**Kick-off: 45 kVA outdoor dry-type transformer**

Our customers run 600 V feeders to pump stations and yards where the equipment needs 208Y/120 V. They want a floor-standing, three-phase, dry-type isolating transformer that stands outdoors for years without anyone cleaning its windings. We plan 300 a year. This is a mid-priced product: cost matters, but less than reliability.

**Electrical**
- 45 kVA continuous, 60 Hz, 600 V delta in, 208Y/120 V out.
- Site supplies range from 570 to 630 V. An electrician must be able to bring the no-load output within 2% of nominal.
- Full-load losses: 800 W at most. Average winding rise: 115 K at most, in 40 °C air.
- Customers' panels withstand 10 kA; a fault at our output must stay below that.
- The loads include electronics, so limit the supply noise that couples across.

**Site**
- Rain, dust and damp; type 3R enclosure. A 12 mm test finger must reach nothing live.
- Bay: 600 wide, 850 deep, 850 high (mm), including cable fittings. Four M12 anchors, drilled on site. Service from the front only.
- Mass: 450 kg at most.

**Cables, rated 90 °C**
- Supply: armoured, 30 mm across, 4 x 16 mm², arriving along the left side from the rear, 1-1/2 NPT fittings.
- Load: 42 mm across, 4 x 70 + 35 mm², leaving low on the left, 2 NPT entry.
- One spare 3/4 NPT entry. Some sites need the two main entries on the right.
- Supply terminals take 14 to 2 AWG, load terminals 6 AWG to 300 kcmil.
- Bare live parts in the wiring space stay 25 mm from the case.

**Handling**
- Lifted by two shackles with 16 mm pins, slings at 60 degrees or steeper. Factor of 3 on yield under dead weight, for everything that carries the lift. It must hang within 5 degrees of level.

Processes and suppliers are open.

# The design

I start with the currents. 45,000 / (√3 x 600) is 43.3 A in each supply line and 25 A in each delta winding. At 208 V the output is 125 A a line. These set the copper and aluminium. Dirt, heat and lifting set nearly everything else.

**Keeping dirt out and letting 700 W escape**

A ventilated case cools well, but its louvres draw dust and damp over windings that nobody will clean. So I close the case and bury core and coils solid. Plain epoxy won't do. 700 W leaving through about 1.2 m² and 50 mm of filling needs 24 K at 1.2 W/mK, but 146 K at 0.2, a typical figure for unfilled resin. That alone breaks the 115 K limit. I therefore pack the case with quartz sand, vibrate it and flood it with epoxy. The price is mass, and a block that can't be repaired.

The terminals need air and access, so a welded bulkhead 150 mm behind the front flange dams the resin and leaves a wiring compartment. A compartment of that depth beside the core would raise the overall width from about 520 to 670 mm, over the bay's 600. At the front it fits, and suits service from there. A 20 mm insulating slab behind the bulkhead shields the cable lugs from the hot block.

**Core and coils**

Three separate single-phase cores would each need a return leg. Even one only as tall as the 350 mm window weighs 0.07 x 0.132 x 0.35 x 0.95 x 7650 = 23.5 kg. Three would take my estimate of 390 kg to about 460, over the limit. On a three-leg core the fluxes cancel and no return leg is needed.

The legs are 70 x 132 mm of 0.23 mm grain-oriented steel. With about 95% iron that is 88 cm². At 3.75 V a turn, 3.75 / (4.44 x 60 x 0.0088) = 1.6 T. The secondary then has 32 turns and the primary 160. Taps at 152, 156, 160, 164 and 168 turns match 570 to 630 V in steps of 15 V. A supply midway between two taps leaves an error of about 1.3%.

Both windings are aluminium. Copper of equal resistance would weigh twice as much, some 42 kg more, and cost more. The secondary is foil, 300 x 0.5 mm, at 125 / 150 = 0.83 A/mm². The primary is 10 x 2.65 mm strip in six layers, at 25 / 26.5 = 0.94. The low densities are deliberate, since all the heat must cross the resin. An earthed copper foil between the windings intercepts capacitive noise; film parts its overlap, so that it is no shorted turn.

Each coil measures 158 mm along the core, and the legs stand 165 apart. The 7 mm between coils takes a 3 mm laminate barrier with 2 mm each side for resin. Blocks, wedges, clamps and tie rods brace the coils against fault forces, which I have yet to work out for 6.9 kA.

**Getting current through a dam**

Four aluminium bars, 25 x 5 mm, run straight forward through the bulkhead. If they were cranked, the plate that closes the slot round them couldn't slide on after welding and varnishing. The bars can't all stand exactly true, so the plate gives each 3 mm of play a side. Silicone paste, gunned into a pocket 17 mm wide, seals each bar wherever it stands, at least 3 mm thick. Slotted copper angles carry the current on to the load lugs.

The primary leads are flexible, and leave over the resin through grommets. Their copper can't be fused reliably to aluminium tabs, so I buy bimetal splices: the copper end is crimped, the aluminium end TIG welded. Each phase has five tap studs on the front board, and a jumper from the chosen stud closes the delta. A tap switch would add cost and contacts for something set once per site.

Cable lugs are slices of an aluminium extrusion, whose lip hooks over the terminal's end and stops the lug turning as its wire screw is tightened. The conduit body, glands, locknuts, splices and fasteners are bought.

**Case and lifting**

At 300 a year, laser cutting and a press brake suit the case; stamping tools wouldn't pay. It is 2 mm S235, welded and powder coated: two flanged walls, one sheet forming sill, floor and back, and a top rail. Two 4 mm channel runners take the anchors. The cover's top edge lies under the lid's rim, so rain runs past the joint, and steel stops in the screw holes limit the gasket's squeeze. Two knockouts in the right wall serve the mirrored sites.

For lifting I take 400 kg, half on each lug, times 1.5 for hoisting: 1962 x 1.5 / sin 60° = 3400 N. Its sideways part, 1700 N, bends the lug. The S355 lug is 8 mm thick and about 47 mm wide at the lid's top, 48.5 mm below the pull. That gives 164 MPa in bending plus 8 in tension, 172 in all, or 115 under dead weight. A 6 mm pad outside sets the lug clear of the lid's rim. A 5 mm channel rib inside leads the pull down to floor and resin, so that the thin wall needn't carry it alone.

**Order of assembly**

The case is welded and coated. Coils are wound on a mandrel with their lead bars and tap tabs welded in, then set on the legs before the top yoke closes. Bus bars and splices are welded on, and the assembly is tested, impregnated and baked. The lead plate slides on cold. The whole core is lowered in, with the bars passing down the bulkhead's open slot, and bolted down. Lifting lugs go on, each bus bar is gauged for 25 mm to the bulkhead, the bar seals are gunned, and the secondary board and terminals hold the bars while they cure. Then come a leak test, sand and resin, primary board, lugs, cable entries, cover and lid.

**Check against the brief**

- Rating and voltage: 160 to 32 turns gives 600 to 120 V a phase. Adjustment is met, at about 1.3%.
- Losses: I estimate 160 W in the core and 540 W in windings and leads, 700 in all; to be tested.
- Winding rise: estimated at 105 K, if the filling really conducts 1.2 W/mK. The margin is thin, so the first unit needs a heat run.
- Fault current: at an estimated impedance of 1.8%, 125 / 0.018 = 6.9 kA; to be tested.
- Noise coupling: shield fitted; to be tested.
- Rain: to be tested. The corners of case and lid rely on welds over their bend reliefs.
- Test finger: met as drawn. On mirrored sites it stays open until the two plugs named under cable entries are designed in and fitted. The largest openings left are the 6 mm drain holes.
- Bay: met in size. The width is about 520 mm from the cable connector to the lifting bolts' heads, the depth 755 over the lid screws, the height 750. All terminals are reached from the front. The rear anchors, 690 mm back, could only be reached along the case's sides, so the runners have 14 mm slots, open at their ends. As the unit is pushed back the last few centimetres, the rear slots slide under the nuts of anchors set beforehand, whose studs stand at most 40 mm high; to be tested in a bay 600 wide. Studs at the front would block that push, so the front slots take M12 x 30 bolts into threaded anchors set flush with the floor. The rear slots stop the unit from moving back, and the front ones from moving forward.
- Mass: met on estimate. Case 52, core and clamps 140, coils and bars 56, filling 133 and fittings 10 make about 390 kg. The specification's 354 kg is a comparable unit's, so the first unit must be weighed.
- Cable entries: met on the left, including the spare. The right wall has its two knockouts, but load cores from there must turn back in front of the lugs; to be tested. The left wall's holes, left open, would then let in rain and a finger, so two gasketed plugs, for holes of 50 and 63 mm, must come in the box with each unit; they aren't in the model yet. Bores of 8.5 and 18 mm, with dog-point screws, cover the conductor ranges.
- Cable temperature: I estimate a rise of 40 K at the lugs, so 80 °C in 40 °C air; to be tested.
- 25 mm to the case: met. In a slot 57 mm wide, a bus bar at the end of its play would stand only 23 mm from the bulkhead, so the slot is 63 mm wide: (63 - 5) / 2 - 3 = 26 mm. The lowest bar stands 30.5 mm above the slot's end but can sit 5 mm lower in its passage, which leaves 25.5 mm. The lead plate that covers the slot is 94 mm wide, and the bars stand just far enough in for it to pass the case's top flange, by 1.5 mm, as the core is lowered. The neutral terminal passes a board bolt at 23 mm, but both are bonded to the case.
- Shackles: met, as the lugs' 22 mm eyes take 16 mm pins.
- Lifting factor: the lug has 355 / 115 = 3.1 at 400 kg, but only 3 at about 412 kg. So it isn't settled until the first unit is weighed; if that is heavier, the lug must be thicker. The rib, with 97 / 1.5 = 65 MPa under dead weight, has 235 / 65 = 3.6. Lifting bolts and welds are still to be calculated. For the 2 mm wall and floor round the rib it is to be tested, with strain gauges, in a lift of the first unit at twice its weight. Slings flatter than 60 degrees are ruled out.
- Hang: met on estimate. The centre of mass lies at (329 x 442 + 52 x 367 + 10 x 80) / 391 = 423 mm from the front, 18 behind the eyes and about 420 below them: 2.5 degrees.
- Cost: not costed; parts and labour must be priced before release.

design.py (build123d, millimetres) builds the pieces and their assembly, and ends with product, the parts list, where each made piece names the folder of its shop programs. Its other words: bodies: what moves as one, the first standing still; joins: how the copies of a body hold; joints: a tree, each at 0 in the pose drawn; after: joints that move first; loose: taken away before the rest moves; order: each copy with the way it comes from, and how far; show: about six seconds of the product at work; in_place: wound, tied or threaded where it sits; yearly: how many are made in a year; spec: the ratings, loads, sizes and flows of such a product; turn: leaves its place by turning; tools: tool points with their payload; harnesses: wires and cables with their ends, holds and runs, cut to length. Part 1 of 4:

FILE: design.py
"""45 kVA three-phase encapsulated dry-type transformer, 600 V delta to 208Y/120 V, in a type 3R case."""

from functools import cache, partial
from math import radians, sqrt, tan

from build123d import *


# Ratings: taps for 570 to 630 V, impedance 1.8%, losses 160 W in the core and 540 W in windings and leads
# Class 180 for a rise of 115 K: at full load the windings rise about 105 K, and the lugs 40 K, so that field wiring must be rated 90 C
LINE_VOLTS, PHASE_VOLTS, HERTZ, VOLTS_A_TURN = 600, 120, 60, 3.75
TAP_VOLTS = (570, 585, LINE_VOLTS, 615, 630)
LINE_AMPS, PRIMARY_AMPS, SECONDARY_AMPS = 43.3, 25, 125

M5, M6, M8, M10, M12, M16 = 5, 6, 8, 10, 12, 16

# Case. x = 0 is its middle plane, y = 0 the face of its front flanges.
CASE_W, CASE_D, CASE_TOP = 380, 735, 684
SHEET, BEND_R = 2, 2
FRONT_FLANGE, TOP_FLANGE, SILL_H, RAIL_H = 22, 15, 28, 26
SEAM_GAP, CORNER_RELIEF = 0.3, 5  # welded shut over a copper backing, and drawn as folded
HALF_W = CASE_W / 2
INNER_X, INNER_Y = HALF_W - SHEET, CASE_D - SHEET
OPENING_X = HALF_W - FRONT_FLANGE
RUNNER_H, RUNNER_T, RUNNER_X, RUNNER_FOOT, RUNNER_SETBACK = 50, 4, 113, 63, 5
RUNNER_HEAD = 55
ANCHOR_D, ANCHOR_X, ANCHOR_END = 14, 150, 40
FLOOR_Z = RUNNER_H + SHEET
DRAIN_D, DRAIN_X, DRAIN_Y = 6, 90, 75
BULKHEAD_Y, BULKHEAD_TOP, BULKHEAD_FLANGE = 150, 680, 20
WEEP_D, WEEP_X, WEEP_RISE = 10, -172, 2  # its middle lies just over the resin

# Lid and wiring cover
LID_RIM, LID_PLAY = 25, 1
LID_GAP = 2.5  # the rear rim is screwed to the back wall, and the front rim stands this far clear of the cover
SPACER_D, SPACER_L, SPACER_SLOT, SPACER_SEAT_HOLE = 10, 5, (12.5, 10.5), 7.5
LID_CORNER_GAP = 0.5  # this gap and the bend relief are welded shut, and drawn as folded
GASKET_T, GASKET_SET, GASKET_INSET, GASKET_GRIP, STOP_D = 3, 2, 1, 0.5, 12  # free thickness, and as squeezed down to the stops
LID_GASKET_T, LID_GASKET_SET, LID_SLOT_L = 6, 4, 9
COVER_Y = -GASKET_SET - SHEET
COVER_Z0, COVER_Z1 = RUNNER_H + 1, CASE_TOP - 1
LID_TOP, LID_FRONT, LID_BACK = CASE_TOP + LID_GASKET_SET + SHEET, COVER_Y - LID_GAP - SHEET, CASE_D + SHEET
SCREW_X, SCREW_MID_Z, SCREW_STEPS = 180, 369, (-268, -140, 0, 140, 268)
PAIR_X, SILL_SCREW_Z, LID_SCREW_Z = 61, 65, 674
SCREW_ZS = [SCREW_MID_Z + step for step in SCREW_STEPS]
SILL_SCREWS, SILL_SLOT_L = [(side * PAIR_X, SILL_SCREW_Z) for side in (-1, 1)], 14
SIDE_SCREWS = [(side * SCREW_X, z) for side in (-1, 1) for z in SCREW_ZS]
COVER_SCREWS = SIDE_SCREWS + SILL_SCREWS
LID_SCREWS = [(side * PAIR_X, LID_SCREW_Z) for side in (-1, 1)]
COVER_SCREW_L, LID_SCREW_L, REAR_SCREW_L, COVER_HOLE, CLINCH_HOLE = 16, 20, 10, 8, 8.7

# Plates and labels
PLATE_T, PLATE_CORNER = 1, 1
RATING_W, RATING_H, RATING_Z, RIVET_EDGE = 279, 164, 442, 7.5
SMALL_PLATE_W, SMALL_PLATE_H, SMALL_PLATE_Z, SMALL_RIVET_X, SMALL_RIVET_DROP = 110, 33, 311, 48, 3
RATING_RIVETS = [(a * (RATING_W / 2 - RIVET_EDGE), b * (RATING_H / 2 - RIVET_EDGE)) for a in (-1, 1) for b in (-1, 1)]
SMALL_RIVETS = [(side * SMALL_RIVET_X, -SMALL_RIVET_DROP) for side in (-1, 1)]
RIVETS = [(x, RATING_Z + z) for x, z in RATING_RIVETS] + [(x, SMALL_PLATE_Z + z) for x, z in SMALL_RIVETS]
RIVET_HEAD, RIVET_HEAD_H, RIVET_EDGE_R, RIVET_STEM = 10, 1.5, 1.2, 2.2
RIVET_D, RIVET_L, RIVET_HOLE, RIVET_BULB_D, RIVET_BULB_H = 4, 8, 4.1, 6, 2
TAG_W, TAG_H, TAG_T, TAG_BEVEL, TAG_X = 152, 44, 1.5, 1, -5
TAG_Z = RATING_Z + (RATING_H + TAG_H) / 2 + 0.5
TAPE_T, TAPE_INSET = 0.6, 3
LABEL_T, LABEL_CORNER = 0.2, 3
HAZARD_LABEL, HAZARD_Z = (113, 93), 237
TEST_LABEL, TEST_LABEL_AT = (38, 32), (-32, 586)
LID_LABEL, LID_LABEL_AT = (92, 45), (116, 692)
NOTICE_LABEL, NOTICE_LABEL_AT = (216, 279), (-17, 197)  # letter size

# Lifting lugs
LIFT_Y, LIFT_W, LIFT_T, LIFT_TOP, LIFT_EYE, LIFT_CORNER = 405, 45, 8, 750, 22, 5
LIFT_BOLT_ZS, LIFT_TAIL = (652, 602), 22
LIFT_FOOT_W, LIFT_BLEND = 80, 20  # the foot, behind the lid's rim
PAD_W, PAD_T, PAD_END, PAD_HOLE = 90, 6, 12.5, 18.5
BOLT_SEAL_D, BOLT_SEAL_L = 17, 7  # free sizes
RIB_W, RIB_DEPTH, RIB_T, RIB_Z0, RIB_Z1 = 65, 38, 5, FLOOR_Z, 675

# Cable entries in the left wall: place, NPT thread and pitch, hole, and the hub's bore, diameter, height and socket depth
ENTRY_Y = 56
SUPPLY_HUB = dict(y=ENTRY_Y, z=515, thread=48.3, pitch=25.4 / 11.5, hole=50, bore=40, d=60)  # 1-1/2 NPT: the conduit body's own hub
SPARE_HUB = dict(y=ENTRY_Y, z=426, thread=26.7, pitch=25.4 / 14, hole=28, bore=20, d=38, h=30, socket=14)  # 3/4 NPT
LOAD_HUB = dict(y=ENTRY_Y, z=195, thread=60.3, pitch=25.4 / 11.5, hole=63, bore=44, d=70, h=18, socket=16)  # neck 2 NPT
HUBS = (SUPPLY_HUB, SPARE_HUB, LOAD_HUB)
KNOCKOUTS = (SUPPLY_HUB, LOAD_HUB)  # opposite those entries
HUB_FLANGE, HUB_NECK, LOCKNUT_T, SUPPLY_CABLE_D, LOAD_CABLE_D = 4, 10, 6, 30, 42
HUB_EDGE, HUB_RIBS, HUB_RIB_H, HUB_RIB_W = 2, 6, 1.5, 4
HUB_BRIM, KNOCKOUT_STEP = 3, 1.5
PLUG_L, PLUG_SQUARE, PLUG_RECESS = 12, 13, 8

# The load hub is a stuffing box with a plain bore: screws draw a plate onto a follower ring, which swells the rubber bush beneath it.
# With the cable gripped, the plate still stands clear of the hub: that stroke takes up the rubber's set, or a cable down to 39
BUSH_PLATE_T, BUSH_STROKE, BUSH_SCREW_CIRCLE, BUSH_SCREW_TURN = 3, 3, 60, 70
BUSH_SCREWS, BUSH_SCREW_L, BUSH_THREAD, BUSH_SEAT, BUSH_PLAY = 3, 16, 15, 51, 0.5
BUSH_L, BUSH_SET = 15, 12  # free length, and as squeezed
BUSH_FLOOR, BUSH_PLATE_AT = LOAD_HUB["h"] - LOAD_HUB["socket"], LOAD_HUB["h"] + BUSH_STROKE
BUSH_RING_T = BUSH_PLATE_AT - BUSH_FLOOR - BUSH_SET

# Conduit body. Its origin lies where the axes of its two hubs cross.
CONDUIT_X, CONDUIT_TILT = -263, 8
CONDUIT_W, CONDUIT_STRAIGHT, CONDUIT_UP, CONDUIT_DOWN, CONDUIT_BELLY = 66, 92, 41, 32.5, 32
CONDUIT_HUB_D, CONDUIT_END, CONDUIT_BLEND = 63, 187, 12
CONDUIT_WALL, CONDUIT_LEDGE, CONDUIT_SOCKET, CONDUIT_SCREW_LAND = 4, 8, 20, 8
CONDUIT_SCREW_OUT = 14
CONDUIT_SCREW_YS = (-CONDUIT_SCREW_OUT, CONDUIT_STRAIGHT + CONDUIT_SCREW_OUT)
CONDUIT_GASKET_T, CONDUIT_COVER_T, CONDUIT_CROWN, CONDUIT_CROWN_R, CONDUIT_BRIM, CONDUIT_COVER_INSET = 1.5, 2, 4, 3.5, 5, 0.5

# A close nipple 1-1/2 NPT is made up wrench tight in the conduit body. Wherever its taper stops, two locknuts on it clamp wall and sealing ring
PIPE_MAKE_UP, NIPPLE_L, SEAL_RING_T, LOCKNUT_PLAY = 17.3, 44.5, 3, 2
BUSHING_D, BUSHING_THREAD, BUSHING_LIP = 58, 7, 4
CONDUIT_GAP = SEAL_RING_T + LOCKNUT_T + LOCKNUT_PLAY
CONDUIT_SIDE = -CONDUIT_X - HALF_W - CONDUIT_GAP
NIPPLE_PROUD = NIPPLE_L - PIPE_MAKE_UP - CONDUIT_GAP - SHEET

# Coated connector for armoured cable: (radius, distance from the conduit body), and its gland nut
CONNECTOR_PROFILE = [(37, 0), (41, 4), (40, 30), (44, 31), (44, 35), (38, 36), (38, 68), (34, 71), (33, 97), (29, 107), (22, 122), (21, 155)]
CONNECTOR_L = CONNECTOR_PROFILE[-1][1]
GLAND_NUT_AT, GLAND_NUT_H, GLAND_NUT_FLATS, GLAND_NUT_D, GLAND_NUT_TURN = 37, 28, 82, 92, -22

# Core
CORE_Y, LEG_W, STACK, LEG_PITCH, WINDOW_H, LAMINATION_T = 442, 70, 132, 165, 350, 0.23
JOINT_LAP, PACKETS = 10, 12
FOOT_L, FOOT_W, FOOT_T, FOOT_PAD_T, HOLD_DOWN_X = 332, 50, 10, 5, 152
CORE_L, CORE_H = 2 * LEG_PITCH + LEG_W, WINDOW_H + 2 * LEG_W
CORE_Z = FLOOR_Z + FOOT_T + FOOT_PAD_T + CORE_H / 2
LEG_YS = [CORE_Y + k * LEG_PITCH for k in (-1, 0, 1)]
FOOT_YS = (LEG_YS[0], LEG_YS[-1])
LINER_T, CLAMP_T, CLAMP_H, CLAMP_FLANGE, CLAMP_L, CLAMP_CORNER = 1, 4, 70, 42, 530, 8
CLAMP_X, LINER_L, LINER_H = STACK / 2 + LINER_T, CORE_L + 2 * JOINT_LAP, LEG_W + JOINT_LAP / 2
CLAMP_RISE = CORE_Z - FLOOR_Z - FOOT_T - CLAMP_H / 2
CLAMP_BOLT_Y, TIE_ROD_Y, TIE_ROD_L, FLANGE_GAUGE = 220, 253, 400, 25  # bolts drawn to 3 kN and rods to 1 kN; the resin then locks them
STRAP_W, STRAP_T, STRAP_TUCK, STRAP_X, STRAP_Y, STRAP_PINCH = 20, 0.5, 40, 38, 125, 0.04
CLEAT_L, CLEAT_W, CLEAT_T, CLEAT_HOLE_X = 32, 25, 6, 168
CLEAT_HOLE_AT = CLEAT_HOLE_X - INNER_X + CLEAT_L / 2
CLAMP_TOP = CORE_Z + CLAMP_RISE + CLAMP_H / 2
RESIN_Z = 580
HEAT_BARRIER_X, HEAT_BARRIER_W, HEAT_BARRIER_H, HEAT_BARRIER_T = -53, 254, 515, 20

# Coils. A layer is (from, to, room for the lead bars on the right, room for shield tail, primary start and tap tabs on the left), from the leg's face
WINDING_H, PACKING_H = 300, 10
COIL_H = WINDING_H + 2 * PACKING_H
BAR_W, BAR_T, TAB_W, TAB_T, TAIL_W, TAIL_T, TAP_LIFT = 25, 3, 6, 3, 20, 1, 0.5
TUBE_T, WEDGE_T = 2, 2
SECONDARY = (TUBE_T + WEDGE_T, 23, BAR_T, 0)
SECONDARY_WRAP = (23, 24, 2 * BAR_T, 0)
SHIELD = (24, 24.5, 2 * BAR_T, 0)
BARRIER = (24.5, 25.5, 2 * BAR_T, TAIL_T)
PRIMARY = (25.5, 43.5, 2 * BAR_T, TAIL_T + TAB_T)
WRAP = (43.5, 44, 2 * BAR_T, TAIL_T + 2 * TAB_T + TAP_LIFT)
# The aluminium windings carry 0.83 and 0.94 A/mm2 (like 1.4 and 1.55 in copper), as all their heat leaves through the resin
SECONDARY_TURNS, SECONDARY_FOIL = round(PHASE_VOLTS / VOLTS_A_TURN), (WINDING_H, 0.5)
TAP_TURNS, PRIMARY_STRIP = [round(volts / VOLTS_A_TURN) for volts in TAP_VOLTS], (10, 2.65)
NOMINAL_TAP, LAYER_TURNS = TAP_VOLTS.index(LINE_VOLTS), 28
TAP_HEIGHTS = [WINDING_H * (0.5 - (max(TAP_TURNS) - turns + 0.5) / LAYER_TURNS) for turns in TAP_TURNS]
SHIELD_FOIL, SHIELD_GAUGE, TAIL_LAP, TAIL_OFFSET = (WINDING_H, 0.2), 34, 60, 18
SHIELD_BOLT_X = -CLAMP_X - SHIELD_GAUGE
WEDGE_W, WEDGE_BEVEL = 35, 60
BLOCK_L, BLOCK_W, BLOCK_OFFSET = 45, 30, 18
BLOCK_H = CLAMP_RISE - CLAMP_H / 2 - COIL_H / 2
PHASE_BARRIER_W, PHASE_BARRIER_T, PHASE_BARRIER_PLAY = 235, 3, 1
TAB_RISE, TAB_PROUD, TAB_CRANK, TAB_PITCH = 6, 24, 17, 12
PRIMARY_X = -(STACK / 2 + PRIMARY[1] + PRIMARY[3] + TAP_LIFT)
TAB_X = PRIMARY_X - TAB_CRANK - TAB_T / 2
TAB_TOP = CORE_Z + COIL_H / 2 + TAB_PROUD
TAB_OFFSETS = [(len(TAP_TURNS) / 2 - k) * TAB_PITCH for k in range(len(TAP_TURNS) + 1)]  # the start, then the taps

# Each copper lead of a primary ends in a bimetal splice, whose aluminium blade laps the back of its tab
SPLICE_D, SPLICE_LAP, SPLICE_BLADE_L, SPLICE_SHANK_L, SPLICE_BARREL_L = 7, 10, 25, 10, 20
SPLICE_Z = TAB_TOP - SPLICE_LAP + SPLICE_BLADE_L + SPLICE_SHANK_L
LEAD_X, LEAD_Z = TAB_X + TAB_T, SPLICE_Z + SPLICE_BARREL_L

# The primary's leads rise through a comb on the upper clamp, and the two long bundles pass through a bridge between the wall ribs
LEAD_D, COMB_HOLE, BUNDLE_HOLE = 7.5, 8.5, 20
LEAD_SPOTS = [(LEAD_X, y + offset) for y in LEG_YS for offset in TAB_OFFSETS]
COMB_L, COMB_W, COMB_T, COMB_EDGE = 420, 50, 5, 8
COMB_FIXINGS = [(SHIELD_BOLT_X, y + TAIL_OFFSET) for y in LEG_YS]
BRIDGE_L, BRIDGE_H, BRIDGE_T, BRIDGE_Z, BRIDGE_GAUGE, BRIDGE_HOLE = 340, 40, 6, 627, 28, 7.5
BRIDGE_FIXINGS = [(side * (INNER_X - BRIDGE_GAUGE), BRIDGE_Z) for side in (-1, 1)]
BRIDGE_Y, BUNDLE_XS = LIFT_Y - RIB_W / 2, (-30, 20)

# Secondary bars X1, X2, X3, X0, and the plate that takes them through the bulkhead
BUS_T, BUS_X, BUS_ZS, LEAD_OFFSET, LEAD_CLEAR = 5, 124, (305, 245, 185, 125), -16, 4
LEAD_TURN = COIL_H / 2 + LEAD_CLEAR + BAR_T
LAP_Y = 115  # the bolt in each bar's front end
SLOT_W, SLOT_Z = 63, 82  # 25 clear of a bar at the end of its play
LEAD_PLATE_W, LEAD_PLATE_T, LEAD_PLATE_Z, LEAD_PLATE_GAUGE, BAR_PLAY = 94, 19, 65, 38, 3  # it just passes the right wall's top flange
BAR_SEAL_W, BAR_SEAL_DEPTH, DAM_WINDOW_W, DAM_WINDOW_CORNER = 17, 10, 21, 5
LEAD_PLATE_THREAD, LEAD_PLATE_DRILL, DAM_SCREW_Z, DAM_SCREW_PITCH = 14, 16, 95, 120
LEAD_PLATE_FACE = BULKHEAD_Y + SHEET + GASKET_SET
LEAD_PLATE_X = BUS_X + BUS_T / 2
BAR_PASSAGES = [(LEAD_PLATE_X, z) for z in BUS_ZS]
LEAD_PLATE_SCREWS = [(LEAD_PLATE_X + side * LEAD_PLATE_GAUGE, z) for side in (-1, 1) for z in range(DAM_SCREW_Z, BULKHEAD_TOP, DAM_SCREW_PITCH)]

# Terminal boards
STANDOFF_D, STANDOFF_L, LONG_STANDOFF_L, STANDOFF_THREAD, STANDOFF_DRILL, STANDOFF_CHAMFER = 14, 45, 55, 12, 16, 0.5
BOARD_T, BOARD_CORNER = 10, 5
BOARD_BACK = BULKHEAD_Y - STANDOFF_L
BOARD_FACE = BOARD_BACK - BOARD_T
TERMINAL_FACE = BOARD_FACE - BUS_T
PRIMARY_BOARD_W, PRIMARY_BOARD_Z0, PRIMARY_BOARD_Z1, EAR_W, EAR_END = 308, 460, 612, 30, 12
SECONDARY_BOARD_W, SECONDARY_BOARD_Z0, SECONDARY_BOARD_Z1, FLOATING_HOLE = 40, 66, 368, 8
SECONDARY_BACK = BULKHEAD_Y - LONG_STANDOFF_L
SECONDARY_FACE = SECONDARY_BACK - BOARD_T
LOAD_FACE = SECONDARY_FACE - BUS_T
LOAD_TERMINAL_W, LAP_END, TERMINAL_FLOAT = 30, 15, 3
BUS_FIX_X, PHASE_LUG_X, NEUTRAL_LUG_X, BOND_X = 75, 30, 0, 35
BOARD_EARS = [(-90, 437), (10, 437)]
PRIMARY_STANDOFFS = [(-142, 600), (58, 600), *BOARD_EARS]
SECONDARY_STANDOFFS = [(BUS_FIX_X, 80), (BUS_FIX_X, 354)]
CLIP_STANDOFFS, CLIP_W, CLIP_T, CLIP_BORE, CLIP_REACH = [(-20, 372), (-125, 285)], 14, 1.5, 7.5, 15
PHASE_XS = (-100, 0, 100)
TAP_FIRST, TAP_STEP, TAP_ZS = -24, 16, (535, 565)
TAP_STUDS = [(x + TAP_FIRST + k * TAP_STEP, TAP_ZS[k % 2]) for x in PHASE_XS for k in range(len(TAP_TURNS))]
LINE_W, LINE_OFFSET, LINE_BOLT_ZS, LINE_LUG_Z, LINE_END, LINE_CORNER = 20, -40, (498, 474), 440, 10, 1
LINE_XS = [x + LINE_OFFSET for x in PHASE_XS]
LINE_STUDS = [(x, z) for x in LINE_XS for z in LINE_BOLT_ZS]
GROMMET_XS, GROMMET_Z, GROMMET_HOLE, GROMMET_BORE, GROMMET_D, GROMMET_LIP = (-100, -25, 50), 644, 28, 21, 32, 3
EARTH_BAR_L, EARTH_BAR_W, EARTH_BAR_X, EARTH_BAR_Z, EARTH_HOLE_PLAY = 110, 30, -100, 105, 1.5
EARTH_STUDS, BOND_STUD = [(-140, 100), (-105, 100)], (-62, EARTH_BAR_Z)
EARTH_STUD_L, EARTH_FLANGE_D, EARTH_FLANGE_T = 25, 18, 2
PALM_W, PALM_T, CRIMP_D, CRIMP_L, CRIMP_REACH, CRIMP_Z = 18, 3, 12, 17, 34, 6.5
EARTH_FACE = BULKHEAD_Y - EARTH_FLANGE_T - BUS_T
RING_T, HOLD_DOWN_STUD_L, STUD_COLLAR_D, STUD_COLLAR_H = 0.8, 25, 11.5, 3

# Cable lugs: reach is from the bolt to the terminal's end; wire and least are the clamped heights of the fitted and of the thinnest conductor
SMALL_LUG = dict(w=18, tang=20, tang_t=4, hole_at=8, reach=20, bolt=M6, barrel=16, h=24, bore=8.5, bore_z=7.5,  # lug M6, 14 to 2 AWG
                 screw=M8, screw_l=20, dog_d=5.5, dog_l=4, socket=5, wire=3.5, least=1.1, mm2=35, amps=115)
LARGE_LUG = dict(w=30, tang=30, tang_t=7, hole_at=12, reach=24, bolt=M10, barrel=30, h=44, bore=18, bore_z=13,  # lug M10, 6 AWG to 300 kcmil
                 screw=M16, screw_l=35, dog_d=12, dog_l=8, socket=10, wire=7, least=2.4, mm2=150, amps=285)
LUG_CORNER, LUG_RUN_OUT = 0.5, 2
LIP_W, LIP_H, LIP_PLAY, LIP_RELIEF_W, LIP_RELIEF_H = 5, 4, 0.1, 3, 1.2
LOAD_EARTH_LUG = {**SMALL_LUG, "wire": 5.5}

# Standard parts by thread: pitch, clearance hole, across flats, head and nut height, washer (bore, thickness), spring washer
PITCH = {M5: 0.8, M6: 1, M8: 1.25, M10: 1.5, M12: 1.75, M16: 2}
CLEAR = {M5: 5.5, M6: 6.6, M8: 9, M10: 11, M12: 13.5}
FLATS = {M6: 10, M8: 13, M10: 16, M12: 18}
HEAD_H = {M6: 4, M8: 5.3, M10: 6.4, M12: 7.5}
NUT_H = {M6: 5.2, M8: 6.8, M10: 8.4, M12: 10.8}
WASHER_BORE = {M6: 6.4, M8: 8.4, M10: 10.5, M12: 13}
WASHER_T = {M6: 1.6, M8: 1.6, M10: 2, M12: 2.5}
SPRING_T = {M6: 1.5, M8: 2, M10: 2.5, M12: 3}
SPRING_D = {M6: 14, M8: 18, M10: 23, M12: 29}
TIP_CHAMFER = 0.6
CLINCH_D, CLINCH_H, CLINCH_SHANK = 11, 4, 0.9
BLIND_NUT_D, BLIND_NUT_H, BLIND_NUT_THREAD = 8, 11, 8

# Hexagon bolts: thread and length
BOLTS = {
    "Lifting bolt": (M12, 40),
    "Clamp bolt": (M10, 160), "Foot bolt": (M10, 16), "Large lug bolt": (M10, 30), "Lap bolt": (M10, 30), "Bond bolt": (M8, 25),
    "Strap bolt": (M6, 12), "Clip bolt": (M6, 12), "Shield bolt": (M6, 16), "Lead plate screw": (M6, 16),
    "Comb bolt": (M6, 20), "Bridge bolt": (M6, 25), "Board bolt": (M6, 20), "Small lug bolt": (M6, 25), "Terminal stud": (M6, 35),
}

ON_BASE = (Align.CENTER, Align.CENTER, Align.MIN)
HANGING = (Align.CENTER, Align.CENTER, Align.MAX)
UP, DOWN, LEFT, RIGHT, FRONT, REAR = (0, 0, 1), (0, 0, -1), (-1, 0, 0), (1, 0, 0), (0, -1, 0), (0, 1, 0)


def bent_section(points, t, r):
    """Section of a strip with square bends of inside radius r. One face follows the points, and the metal lies to their left."""
    points = [Vector(p) for p in points]
    ways = [(b - a).normalized() for a, b in zip(points, points[1:])]
    lefts = [Vector(-w.Y, w.X) * t for w in ways]
    shifts = [lefts[0], *(a + b for a, b in zip(lefts, lefts[1:])), lefts[-1]]
    others = [p + s for p, s in zip(points, shifts)]
    with BuildSketch(mode=Mode.PRIVATE) as section:
        Polygon(*points, *reversed(others), align=None)
        for k in range(1, len(points) - 1):
            turns_left = ways[k - 1].cross(ways[k]).Z > 0
            for corner, outside in ((points[k], turns_left), (others[k], not turns_left)):
                fillet(section.vertices().sort_by_distance(corner)[0], r + t if outside else r)
    return section.sketch


def span(u0, u1, v0, v1):
    """A rectangle between its edges."""
    return Face(Wire.make_polygon([(u, v) for u, v in ((min(u0, u1), v0), (max(u0, u1), v0), (max(u0, u1), v1), (min(u0, u1), v1))]))


# ---------------------------------------------------------------- case

def side_wall(side):
    """A long wall with its front and top flanges; side is -1 on the left."""
    outer = side * HALF_W
    front = [(side * OPENING_X, 0), (outer, 0), (outer, CORNER_RELIEF)][::side]
    top = [(outer, CASE_TOP - CORNER_RELIEF), (outer, CASE_TOP), (side * (HALF_W - TOP_FLANGE), CASE_TOP)][::side]
    with BuildPart() as wall:
        with BuildSketch(Plane.YZ.offset(outer)):
            add(span(CORNER_RELIEF, CASE_D, RUNNER_H, CASE_TOP - CORNER_RELIEF))
            with Locations(*[(LIFT_Y, z) for z in LIFT_BOLT_ZS]):
                Circle(CLEAR[M12] / 2, mode=Mode.SUBTRACT)
        extrude(amount=-side * SHEET)
        extrude(Plane.XY.offset(RUNNER_H) * bent_section(front, SHEET, BEND_R), CASE_TOP - CORNER_RELIEF - RUNNER_H, dir=UP)
        extrude(Plane.XZ.offset(-CORNER_RELIEF) * bent_section(top, SHEET, BEND_R), CASE_D - 2 * CORNER_RELIEF, dir=REAR)
        with BuildSketch(Plane.XZ):
            with Locations(*[(side * SCREW_X, z) for z in SCREW_ZS]):
                Circle(CLINCH_HOLE / 2)
        extrude(amount=-SHEET, mode=Mode.SUBTRACT)
    return wall.part


def make_left_wall():
    with BuildPart() as wall:
        add(side_wall(-1))
        with BuildSketch(Plane.YZ.offset(-HALF_W)):
            for hub in HUBS:
                with Locations((hub["y"], hub["z"])):
                    Circle(hub["hole"] / 2)
        extrude(amount=SHEET, mode=Mode.SUBTRACT)
    return wall.part


def make_right_wall():
    with BuildPart() as wall:
        add(side_wall(1))
        # Two closed knockouts
        # Each slug is sheared through all round but for one tab, and pushed inward; the cut has no width and isn't drawn
        for x, mode in ((INNER_X, Mode.ADD), (HALF_W, Mode.SUBTRACT)):
            with BuildSketch(Plane.YZ.offset(x)):
                for hub in KNOCKOUTS:
                    with Locations((hub["y"], hub["z"])):
                        Circle(hub["hole"] / 2)
            extrude(amount=-KNOCKOUT_STEP, mode=mode)
    return wall.part


def make_floor_and_back():
    """Sill, floor, back wall and rear top flange in one sheet."""
    path = [(0, RUNNER_H + SILL_H), (0, RUNNER_H), (CASE_D, RUNNER_H), (CASE_D, CASE_TOP), (CASE_D - TOP_FLANGE, CASE_TOP)]
    with BuildPart() as pan:
        extrude(Plane.YZ * bent_section(path, SHEET, BEND_R), INNER_X, both=True)
        # The sill and the top flange end at the side walls' flanges
        with BuildSketch(Plane.XY.offset(RUNNER_H)):
            for side in (-1, 1):
                add(span(side * (OPENING_X - SEAM_GAP), side * HALF_W, 0, CORNER_RELIEF))
        extrude(amount=SILL_H, mode=Mode.SUBTRACT)
        with BuildSketch(Plane.XY.offset(CASE_TOP)):
            for side in (-1, 1):
                add(span(side * (HALF_W - TOP_FLANGE - SEAM_GAP), side * HALF_W, CASE_D - TOP_FLANGE, CASE_D))
        extrude(amount=-CORNER_RELIEF, mode=Mode.SUBTRACT)
        with BuildSketch(Plane.XZ):
            with Locations(*SILL_SCREWS):
                Circle(CLINCH_HOLE / 2)
        extrude(amount=-SHEET, mode=Mode.SUBTRACT)
        with BuildSketch(Plane.XZ.offset(-INNER_Y)):
            with Locations(*LID_SCREWS):
                Circle(CLINCH_HOLE / 2)
        extrude(amount=-SHEET, mode=Mode.SUBTRACT)
        with BuildSketch(Plane.XY.offset(RUNNER_H)):
            with Locations((-DRAIN_X, DRAIN_Y), (DRAIN_X, DRAIN_Y)):
                Circle(DRAIN_D / 2)
        extrude(amount=SHEET, mode=Mode.SUBTRACT)
    return pan.part


def make_top_rail():
    path = [(TOP_FLANGE, CASE_TOP), (0, CASE_TOP), (0, CASE_TOP - RAIL_H)]
    with BuildPart() as rail:
        extrude(Plane.YZ * bent_section(path, SHEET, BEND_R), OPENING_X, both=True)
        with BuildSketch(Plane.XY.offset(CASE_TOP)):
            add(span(TOP_FLANGE - HALF_W, HALF_W - TOP_FLANGE, CORNER_RELIEF, TOP_FLANGE))
        extrude(amount=-SHEET)
        with BuildSketch(Plane.XZ):
            with Locations(*LID_SCREWS):
                Circle(CLINCH_HOLE / 2)
        extrude(amount=-SHEET, mode=Mode.SUBTRACT)
    return rail.part


def make_bulkhead():
    """The dam between resin and wiring compartment. The bus bars come down its slot with the core.
    The weep hole, taped during the pour, drains the resin's top down the corner to the floor's drains, away from all that is live."""
    toe, back = BULKHEAD_Y + SHEET - BULKHEAD_FLANGE, BULKHEAD_Y + SHEET
    path = [(INNER_X, toe), (INNER_X, back), (-INNER_X, back), (-INNER_X, toe)]
    with BuildPart() as bulkhead:
        extrude(Plane.XY.offset(FLOOR_Z) * bent_section(path, SHEET, BEND_R), BULKHEAD_TOP - FLOOR_Z, dir=UP)
        with BuildSketch(Plane.XZ.offset(-BULKHEAD_Y)):
            add(span(LEAD_PLATE_X - SLOT_W / 2, LEAD_PLATE_X + SLOT_W / 2, SLOT_Z, BULKHEAD_TOP))
            with Locations(*LEAD_PLATE_SCREWS):
                Circle(CLEAR[M6] / 2)
            with Locations(*[(x, GROMMET_Z) for x in GROMMET_XS]):
                Circle(GROMMET_HOLE / 2)
            with Locations((WEEP_X, RESIN_Z + WEEP_RISE)):
                Circle(WEEP_D / 2)
        extrude(amount=-SHEET, mode=Mode.SUBTRACT)
    return bulkhead.part


def make_runner():
    """A channel that is open toward +x. Each end has an open slot for an M12 anchor, so that it fits either side:
    the rear slots slide under nuts set beforehand, and the front ones take bolts."""
    half = CASE_D / 2 - RUNNER_SETBACK
    path = [(RUNNER_HEAD, RUNNER_H), (0, RUNNER_H), (0, 0), (RUNNER_FOOT, 0)]
    with BuildPart() as runner:
        extrude(Plane.XZ * bent_section(path, RUNNER_T, RUNNER_T), half, both=True)
        with BuildSketch():
            with Locations(*[(ANCHOR_X - RUNNER_X, end * half) for end in (-1, 1)]):
                SlotCenterToCenter(2 * ANCHOR_END, ANCHOR_D, rotation=90)
        extrude(amount=RUNNER_T, mode=Mode.SUBTRACT)
    return runner.part


def flat_plate(width, height, thickness, holes=(), hole_d=0, corner=0):
    """A rectangular plate on z = 0 with like holes."""
    with BuildPart() as plate:
        with BuildSketch() as outline:
            Rectangle(width, height)
            if corner:
                fillet(outline.vertices(), corner)
            if holes:
                with Locations(*holes):
                    Circle(hole_d / 2, mode=Mode.SUBTRACT)
        extrude(amount=thickness)
    return plate.part


def make_lug_pad():
    """A doubler that sets the lifting lug clear of the lid's rim. Its holes take the bolts' seals, and it stops their squeeze."""
    pitch = LIFT_BOLT_ZS[0] - LIFT_BOLT_ZS[1]
    return flat_plate(PAD_W, pitch + 2 * PAD_END, PAD_T, [(0, -pitch / 2), (0, pitch / 2)], PAD_HOLE, LIFT_CORNER)


def make_wall_rib():
    """A channel inside the wall, with its back on x = 0. It leads the lifting lug's pull down to the floor over the runner"""
    half = RIB_W / 2
    path = [(RIB_DEPTH, half), (0, half), (0, -half), (RIB_DEPTH, -half)]
    with BuildPart() as rib:
        extrude(Plane.XY.offset(RIB_Z0) * bent_section(path, RIB_T, RIB_T), RIB_Z1 - RIB_Z0, dir=UP)
        with BuildSketch(Plane.YZ):
            with Locations(*[(0, z) for z in LIFT_BOLT_ZS]):
                Circle(CLEAR[M12] / 2)
        extrude(amount=RIB_T, mode=Mode.SUBTRACT)
        with BuildSketch(Plane.XZ):
            with Locations((BRIDGE_GAUGE, BRIDGE_Z)):
                Circle(BRIDGE_HOLE / 2)
        extrude(amount=half, both=True, mode=Mode.SUBTRACT)
    return rib.part


def make_lifting_lug():
    """Below the lid's top it widens as the sling's bending moment grows, for a factor of 3 on yield under the unit's weight. The origin lies in the upper bolt hole."""
    eye, neck, shoulder, lower = (z - LIFT_BOLT_ZS[0] for z in (LIFT_TOP - LIFT_W / 2, LID_TOP, LID_TOP - LID_RIM, LIFT_BOLT_ZS[1]))
    flank = [(LIFT_FOOT_W / 2, lower - LIFT_TAIL), (LIFT_FOOT_W / 2, shoulder), (LIFT_W / 2, neck), (LIFT_W / 2, eye)]
    with BuildPart() as lug:
        with BuildSketch() as outline:
            Polygon(*flank, *[(-x, y) for x, y in reversed(flank)], align=None)
            fillet(outline.vertices().filter_by_position(Axis.Y, shoulder, neck), LIFT_BLEND)
            fillet(outline.vertices().group_by(Axis.Y)[0], LIFT_CORNER)
            with Locations((0, eye)):
                Circle(LIFT_W / 2)
                Circle(LIFT_EYE / 2, mode=Mode.SUBTRACT)
            with Locations((0, 0), (0, lower)):
                Circle(CLEAR[M12] / 2, mode=Mode.SUBTRACT)
        extrude(amount=LIFT_T)
    return lug.part


def make_earth_cleat():
    """Tapped M6 for the core's earth strap."""
    return flat_plate(CLEAT_L, CLEAT_W, CLEAT_T, [(CLEAT_HOLE_AT, 0)], M6)


def standoff(length):
    """Welded at z = 0, tapped M6 at the other end."""
    with BuildPart() as post:
        Cylinder(STANDOFF_D / 2, length, align=ON_BASE)
        chamfer(post.edges().filter_by(GeomType.CIRCLE), STANDOFF_CHAMFER)
        with Locations((0, 0, length)):
            Hole(M6 / 2, STANDOFF_THREAD)
            Hole((M6 - PITCH[M6]) / 2, STANDOFF_DRILL)
    return post.part


def make_standoff():
    return standoff(STANDOFF_L)


def make_long_standoff():
    return standoff(LONG_STANDOFF_L)


def make_lid():
    """A pan with four downturned rims, which lap at the corners; z = 0 is its top."""
    x = HALF_W + LID_PLAY + SHEET
    setback = SHEET + BEND_R
    across = [(x, -LID_RIM), (x, 0), (-x, 0), (-x, -LID_RIM)]
    along = [(LID_BACK, -LID_RIM), (LID_BACK, 0), (LID_FRONT, 0), (LID_FRONT, -LID_RIM)]
    with BuildPart() as lid:
        extrude(Plane.YZ * bent_section(along, SHEET, BEND_R), x - setback, both=True)
        extrude(Plane.XZ.offset(-LID_FRONT - setback) * bent_section(across, SHEET, BEND_R), LID_BACK - LID_FRONT - 2 * setback, dir=REAR)
        # Below the bend reliefs the rims run on and close the corners
        for y in (LID_FRONT, LID_BACK - SHEET):
            with BuildSketch(Plane.XZ.offset(-y)):
                add(span(-x, x, -LID_RIM, -CORNER_RELIEF))
            extrude(amount=-SHEET)
        for face in (-x, x - SHEET):
            with BuildSketch(Plane.YZ.offset(face)):
                add(span(LID_FRONT + SHEET + LID_CORNER_GAP, LID_BACK - SHEET - LID_CORNER_GAP, -LID_RIM, -CORNER_RELIEF))
            extrude(amount=SHEET)
        # Level slots leave play sideways, and hold the gasket squeezed. The front ones slide on the screws' spacers, so that the rim never pinches the cover
        for y, slot in ((LID_FRONT, SPACER_SLOT), (LID_BACK - SHEET, (LID_SLOT_L, CLEAR[M6]))):
            with BuildSketch(Plane.XZ.offset(-y)):
                with Locations(*[(u, z - LID_TOP) for u, z in LID_SCREWS]):
                    SlotOverall(*slot)
            extrude(amount=-SHEET, mode=Mode.SUBTRACT)
    return lid.part


def make_wiring_cover():
    """Drawn flat: y is the height above the floor."""
    with BuildPart() as cover:
        with BuildSketch() as outline:
            add(span(-HALF_W, HALF_W, COVER_Z0, COVER_Z1))
            fillet(outline.vertices(), PLATE_CORNER)
            with Locations(*SIDE_SCREWS):
                Circle(COVER_HOLE / 2, mode=Mode.SUBTRACT)
            with Locations(*LID_SCREWS):
                Circle(SPACER_SEAT_HOLE / 2, mode=Mode.SUBTRACT)
            # The slots rest on the sill's two screws, which go in first and come out last
            with Locations(*SILL_SCREWS):
                SlotOverall(SILL_SLOT_L, CLEAR[M6], mode=Mode.SUBTRACT)
            with Locations(*RIVETS):
                Circle(RIVET_HOLE / 2, mode=Mode.SUBTRACT)
        extrude(amount=SHEET)
    return cover.part


def make_cover_gasket():
    """Closed-cell foam, drawn at its free thickness."""
    x = HALF_W - GASKET_INSET
    with BuildPart() as gasket:
        with BuildSketch():
            add(span(-x, x, RUNNER_H + CORNER_RELIEF, COVER_Z1))
            add(span(-OPENING_X, OPENING_X, RUNNER_H + SILL_H, CASE_TOP - RAIL_H), mode=Mode.SUBTRACT)
            with Locations(*COVER_SCREWS, *LID_SCREWS):
                Circle((STOP_D - GASKET_GRIP) / 2, mode=Mode.SUBTRACT)
        extrude(amount=GASKET_T)
    return gasket.part


def make_gasket_stop():
    """A steel ring in each screw hole of a gasket, so that the screw clamps metal and can't crush the foam"""
    return flat_ring(COVER_HOLE, STOP_D, GASKET_SET)


def make_lid_gasket():
    """Soft EPDM foam over the top flanges, 5 kPa as squeezed, so that a hand presses the lid home. Drawn at its free thickness"""
    with BuildPart() as gasket:
        with BuildSketch():
            for inset, mode in ((CORNER_RELIEF, Mode.ADD), (TOP_FLANGE, Mode.SUBTRACT)):
                RectangleRounded(CASE_W - 2 * inset, CASE_D - 2 * inset, BEND_R, mode=mode)
        extrude(amount=LID_GASKET_T)
    return gasket.part


def make_rating_plate():
    return flat_plate(RATING_W, RATING_H, PLATE_T, RATING_RIVETS, RIVET_HOLE, PLATE_CORNER)


def make_small_plate():
    return flat_plate(SMALL_PLATE_W, SMALL_PLATE_H, PLATE_T, SMALL_RIVETS, RIVET_HOLE, PLATE_CORNER)


def make_equipment_tag():
    with BuildPart() as tag:
        Box(TAG_W, TAG_H, TAG_T, align=ON_BASE)
        chamfer(tag.edges().group_by(Axis.Z)[-1], TAG_BEVEL)
    return tag.part


def make_tag_tape():
    """Foam tape, which lets the tag grow in the sun."""
    return flat_plate(TAG_W - 2 * TAPE_INSET, TAG_H - 2 * TAPE_INSET, TAPE_T)


def make_label(size):
    return flat_plate(*size, LABEL_T, corner=LABEL_CORNER)


# ---------------------------------------------------------------- core and clamps

def lamination_stack(outline):
    """Sheared strips with mitred ends, stacked along z. The packets are shifted to and fro, so that each bridges the joints of its neighbours."""
    with BuildPart() as stack:
        for k in range(PACKETS):
            with BuildSketch(Plane.XY.offset(STACK * (k / PACKETS - 0.5))):
                Polygon(*outline((-1) ** k * JOINT_LAP / 2), align=None)
            extrude(amount=STACK / PACKETS)
    return stack.part


def make_yoke():
    """y = 0 is its outer edge; the notch takes the centre leg's point."""
    end, half = CORE_L / 2, LEG_W / 2
    strip = [(-end, 0), (end, 0), (end - LEG_W, LEG_W), (half, LEG_W), (0, half), (-half, LEG_W), (LEG_W - end, LEG_W)]
    return lamination_stack(lambda shift: [(x + shift, y) for x, y in strip])


def make_top_yoke():
    """Two of its sheets are scraped bare, and take the earth strap between them. They spring apart round it, which is drawn as a slit"""
    with BuildPart() as yoke:
        add(make_yoke())
        with Locations((-STRAP_Y, 0, STRAP_X + STRAP_T / 2)):
            Box(STRAP_W, 2 * STRAP_TUCK, STRAP_T - STRAP_PINCH, mode=Mode.SUBTRACT)
    return yoke.part


def make_outer_leg():
    half = LEG_W / 2
    strip = [(half, -CORE_H / 2), (half, CORE_H / 2), (-half, WINDOW_H / 2), (-half, -WINDOW_H / 2)]
    return lamination_stack(lambda shift: [(x, y + shift) for x, y in strip])


def make_centre_leg():
    """The strip's points lie off its middle, and every other packet is turned over."""
    half, shoulder = LEG_W / 2, WINDOW_H / 2

    def strip(shift):
        point = [(-half, shift - shoulder), (shift, -shoulder - half), (half, -shift - shoulder)]
        return point + [(-x, -y) for x, y in point]

    return lamination_stack(strip)


def make_yoke_clamp():
    """A channel with its back on x = 0. Both flanges have all holes, so that it fits any of the four places; the top's end holes take the crane's eye bolts."""
    half = CLAMP_H / 2
    path = [(CLAMP_FLANGE, half), (0, half), (0, -half), (CLAMP_FLANGE, -half)]
    with BuildPart() as clamp:
        extrude(Plane.XZ * bent_section(path, CLAMP_T, CLAMP_T), CLAMP_L / 2, both=True)
        # Round corners start no cracks in the resin
        fillet(clamp.edges().filter_by(Axis.Z).group_by(Axis.X)[-1], CLAMP_CORNER)
        with BuildSketch(Plane.YZ):
            with Locations((-CLAMP_BOLT_Y, 0), (CLAMP_BOLT_Y, 0)):
                Circle(CLEAR[M10] / 2)
        extrude(amount=CLAMP_T, mode=Mode.SUBTRACT)
        with BuildSketch():
            with Locations(*[(FLANGE_GAUGE, end * y) for end in (-1, 1) for y in (LEG_PITCH, TIE_ROD_Y)]):
                Circle(CLEAR[M10] / 2)
            with Locations(*[(SHIELD_GAUGE, CORE_Y - y - TAIL_OFFSET) for y in LEG_YS]):
                Circle(CLEAR[M6] / 2)
        extrude(amount=half, both=True, mode=Mode.SUBTRACT)
    return clamp.part


def make_yoke_liner():
    return flat_plate(LINER_L, LINER_H, LINER_T)


def make_core_foot():
    """Flat bar, tapped M10 under the clamps."""
    with BuildPart() as foot:
        Box(FOOT_L, FOOT_W, FOOT_T, align=ON_BASE)
        with Locations((-HOLD_DOWN_X, 0), (HOLD_DOWN_X, 0)):
            Hole(CLEAR[M12] / 2)
        with Locations(*[(side * (CLAMP_X + FLANGE_GAUGE), 0) for side in (-1, 1)]):
            Hole(M10 / 2)
    return foot.part


def make_foot_pad():
    return flat_plate(STACK, FOOT_W, FOOT_PAD_T)


STRAP_PATH = [(CLEAT_HOLE_X + STRAP_W / 2, STRAP_T), (STRAP_X, STRAP_T), (STRAP_X, CORE_Z + CORE_H / 2 - STRAP_TUCK - CLAMP_TOP)]


def make_core_earth_strap():
    """Tinned, tucked into the top yoke's stack, where the clamp bolts' force passes through it, and bolted to the cleat; z = 0 is the clamp's top."""
    with BuildPart() as strap:
        extrude(Plane.XZ * bent_section(STRAP_PATH, STRAP_T, STRAP_T), STRAP_W / 2, both=True)
        with Locations((CLEAT_HOLE_X, 0)):
            Hole(CLEAR[M6] / 2)
    return strap.part


# ---------------------------------------------------------------- coils

def coil_layer(layer, height):
    """One layer of a rectangular coil round a leg that stands along z."""
    inner, outer, right, left = layer
    with BuildPart() as ring:
        with BuildSketch():
            with Locations(((right - left) / 2, 0)):
                for build, mode in ((outer, Mode.ADD), (inner, Mode.SUBTRACT)):
                    RectangleRounded(STACK + 2 * build + right + left, LEG_W + 2 * build, build + 1, mode=mode)
        extrude(amount=height / 2, both=True)
    return ring.part


def make_coil_tube():
    """Glass cloth wound tight on the leg: it binds the laminations, and insulates the coil from them."""
    with BuildPart() as tube:
        with BuildSketch():
            RectangleRounded(STACK + 2 * TUBE_T, LEG_W + 2 * TUBE_T, TUBE_T)
            Rectangle(STACK, LEG_W, mode=Mode.SUBTRACT)
        extrude(amount=COIL_H / 2, both=True)
    return tube.part


def make_secondary_winding():
    """32 turns of aluminium foil, 120 V, 125 A. Resin-coated aramid lines the eye and bonds the turns, so that it needs no former."""
    return coil_layer(SECONDARY, WINDING_H)


def make_secondary_packing():
    return coil_layer(SECONDARY, PACKING_H)


def make_secondary_wrap():
    return coil_layer(SECONDARY_WRAP, COIL_H)


TAIL_X, TAIL_FOOT_Z = -STACK / 2 - SHIELD[1], -COIL_H / 2 - BLOCK_H
TAIL_SEAT = (SHIELD_BOLT_X, TAIL_OFFSET, TAIL_FOOT_Z + TAIL_T)


def make_electrostatic_shield():
    """One turn of copper foil between the windings; film parts its lap, so that it is no shorted turn.
    A flap of its outer end is folded into a tail of five plies, which is earthed on the lower clamp."""
    path = [(SHIELD_BOLT_X - TAIL_W / 2, TAIL_FOOT_Z), (TAIL_X, TAIL_FOOT_Z), (TAIL_X, TAIL_LAP - WINDING_H / 2)]
    with BuildPart() as shield:
        add(coil_layer(SHIELD, WINDING_H))
        extrude(Plane.XZ.offset(-TAIL_OFFSET) * bent_section(path, TAIL_T, TAIL_T), TAIL_W / 2, both=True)
        with Locations(TAIL_SEAT):
            Hole(CLEAR[M6] / 2)
    return shield.part


def make_winding_barrier():
    return coil_layer(BARRIER, COIL_H)


def tab_path(x, lap):
    """Up a layer's face, and over the coil's end to clear the clamp."""
    out = PRIMARY_X - TAB_CRANK
    return [(across, COIL_H / 2 + up) for across, up in ((x, -lap), (x, TAB_RISE), (out, TAB_RISE), (out, TAB_PROUD))]

def make_primary_winding():
    """Six layers of 28 turns of enamelled aluminium strip with aramid between them, wound the same way round as the secondary; 600 V, 25 A on 160 turns.
    A tab on the strip's start is taped, and led up out of the inner layer and over the coil's end; it is drawn as part of the winding"""
    start = tab_path(-STACK / 2 - BARRIER[1] - BARRIER[3], PACKING_H + PRIMARY_STRIP[0])
    with BuildPart() as winding:
        add(coil_layer(PRIMARY, WINDING_H))
        extrude(Plane.XZ.offset(-TAB_OFFSETS[0]) * bent_section(start, TAB_T, TAB_T), TAB_W / 2, both=True)
        # Each tapped turn is bared, and lifted over a mica pad that keeps the welding heat off the layer beneath; both are drawn as one boss
        with BuildSketch(Plane.YZ.offset(PRIMARY_X)):
            with Locations(*zip(TAB_OFFSETS[1:], TAP_HEIGHTS)):
                Rectangle(TAB_W, PRIMARY_STRIP[0])
        extrude(amount=TAP_LIFT)
    return winding.part


def make_primary_packing():
    return coil_layer(PRIMARY, PACKING_H)


def make_coil_wrap():
    return coil_layer(WRAP, COIL_H)


def make_tap_liner():
    """Mica under the tap tabs, wherever they cross other turns. Each step of its lower edge rests on a lifted turn; x and y are the coil's y and z."""
    with BuildPart() as liner:
        with BuildSketch():
            for offset, height in zip(TAB_OFFSETS[1:], TAP_HEIGHTS):
                add(span(offset - TAB_PITCH / 2, offset + TAB_PITCH / 2, height + PRIMARY_STRIP[0] / 2, COIL_H / 2))
        extrude(amount=TAP_LIFT)
    return liner.part


def tap_path(volts):
    """Each tab ends on its own turn."""
    return tab_path(PRIMARY_X, (COIL_H + PRIMARY_STRIP[0]) / 2 - TAP_HEIGHTS[TAP_VOLTS.index(volts)])


def tap_tab(volts):
    """Welded to one lifted turn of the primary, it runs up the liner. The origin is the coil's."""
    with BuildPart() as tab:
        extrude(Plane.XZ * bent_section(tap_path(volts), TAB_T, TAB_T), TAB_W / 2, both=True)
    return tab.part


def make_tap_tab_570():
    return tap_tab(570)


def make_tap_tab_585():
    return tap_tab(585)


def make_tap_tab_600():
    return tap_tab(600)


def make_tap_tab_615():
    return tap_tab(615)


def make_tap_tab_630():
    return tap_tab(630)


def make_splice_blade():
    """The aluminium half of a bimetal splice; z = 0 is the friction weld, which its maker has made."""
    with BuildPart() as blade:
        Cylinder(SPLICE_D / 2, SPLICE_SHANK_L, align=HANGING)
        Box(TAB_T, TAB_W, SPLICE_SHANK_L + SPLICE_BLADE_L, align=HANGING)
    return blade.part


def make_splice_barrel():
    """The copper half, as crimped solid on the lead's strands. It passes the comb's holes."""
    with BuildPart() as barrel:
        Cylinder(SPLICE_D / 2, SPLICE_BARREL_L, align=ON_BASE)
    return barrel.part


def make_leg_wedge():
    """Driven down between coil tube and coil, bevel first; y = 0 lies on the tube."""
    half, lead_in = COIL_H / 2, WEDGE_T * tan(radians(WEDGE_BEVEL))
    with BuildPart() as wedge:
        with BuildSketch(Plane.YZ):
            Polygon((0, -half), (WEDGE_T, lead_in - half), (WEDGE_T, half), (0, half), align=None)
        extrude(amount=WEDGE_W / 2, both=True)
    return wedge.part


def make_coil_block():
    return flat_plate(BLOCK_L, BLOCK_W, BLOCK_H)


def make_phase_barrier():
    return flat_plate(PHASE_BARRIER_W, WINDOW_H - PHASE_BARRIER_PLAY, PHASE_BARRIER_T, corner=BOARD_CORNER)


def make_lead_comb():
    """Keeps the primaries' leads apart, and off the clamp, while the sand is shaken down."""
    with BuildPart() as comb:
        with BuildSketch() as outline:
            add(span(LEAD_X - COMB_EDGE, LEAD_X - COMB_EDGE + COMB_W, CORE_Y - COMB_L / 2, CORE_Y + COMB_L / 2))
            fillet(outline.vertices(), BOARD_CORNER)
            with Locations(*LEAD_SPOTS):
                Circle(COMB_HOLE / 2, mode=Mode.SUBTRACT)
            with Locations(*COMB_FIXINGS):
                Circle(CLEAR[M6] / 2, mode=Mode.SUBTRACT)
        extrude(amount=COMB_T)
    return comb.part


def make_lead_bridge():
    with BuildPart() as bridge:
        Box(BRIDGE_L, BRIDGE_H, BRIDGE_T, align=ON_BASE)
        with Locations(*[(x, 0) for x, _ in BRIDGE_FIXINGS]):
            Hole(BRIDGE_HOLE / 2)
        with Locations(*[(x, 0) for x in BUNDLE_XS]):
            Hole(BUNDLE_HOLE / 2)
    return bridge.part


def lead_bar(path):
    with BuildPart() as bar:
        extrude(Plane.XZ * bent_section(path, BAR_T, BAR_T), BAR_W / 2, both=True)
    return bar.part


def start_path():
    """Welded across the foil's inner end, the lead leaves under the coil for the neutral bar. The origin is the coil's."""
    x = STACK / 2 + SECONDARY[0]
    return [(x, WINDING_H / 2), (x, -LEAD_TURN), (BUS_X - BAR_T, -LEAD_TURN), (BUS_X - BAR_T, BUS_ZS[3] - BAR_W / 2 - CORE_Z)]


def finish_path(phase):
    """Welded across the foil's outer end, the lead leaves over the coil and drops onto the outer face of its bus bar."""
    x, drop = STACK / 2 + SECONDARY[1] + BAR_T, BUS_X + BUS_T + BAR_T
    return [(drop, BUS_ZS[phase] - BAR_W / 2 - CORE_Z), (drop, LEAD_TURN), (x, LEAD_TURN), (x, -WINDING_H / 2)]


def make_start_lead():
    return lead_bar(start_path())


def make_finish_lead_x1():
    return lead_bar(finish_path(0))


def make_finish_lead_x2():
    return lead_bar(finish_path(1))


def make_finish_lead_x3():
    return lead_bar(finish_path(2))


def bus_bar(leg):
    """It runs straight forward from that leg's lead, so that lead plate and gasket slide on once it is welded and varnished."""
    with BuildPart() as bar:
        with BuildSketch(Plane.YZ.offset(BUS_X)):
            add(span(LAP_Y - BAR_W / 2, LEG_YS[leg] + LEAD_OFFSET + BAR_W / 2, -BAR_W / 2, BAR_W / 2))
            with Locations((LAP_Y, 0)):
                Circle(CLEAR[M10] / 2, mode=Mode.SUBTRACT)
        extrude(amount=BUS_T)
    return bar.part


def make_short_bus_bar():
    return bus_bar(0)


def make_middle_bus_bar():
    return bus_bar(1)


def make_long_bus_bar():
    return bus_bar(2)


def lead_plate_outline():
    """Drawn flat: y is the height above the floor."""
    return span(LEAD_PLATE_X - LEAD_PLATE_W / 2, LEAD_PLATE_X + LEAD_PLATE_W / 2, LEAD_PLATE_Z, BULKHEAD_TOP)


def make_lead_plate():
    """Shuts the bulkhead's slot round the bus bars, with a pocket in its front for each bar's seal. Its threads are blind, so that no resin runs out along the screws."""
    with BuildPart() as plate:
        with BuildSketch():
            add(lead_plate_outline())
            with Locations(*BAR_PASSAGES):
                SlotCenterToCenter(BAR_W, BUS_T + 2 * BAR_PLAY, rotation=90, mode=Mode.SUBTRACT)
        extrude(amount=LEAD_PLATE_T)
        with BuildSketch(Plane.XY.offset(LEAD_PLATE_T)):
            with Locations(*BAR_PASSAGES):
                SlotCenterToCenter(BAR_W, BAR_SEAL_W, rotation=90)
        extrude(amount=-BAR_SEAL_DEPTH, mode=Mode.SUBTRACT)
        with Locations(*[(x, z, LEAD_PLATE_T) for x, z in LEAD_PLATE_SCREWS]):
            Hole(M6 / 2, LEAD_PLATE_THREAD)
            Hole((M6 - PITCH[M6]) / 2, LEAD_PLATE_DRILL)
    return plate.part
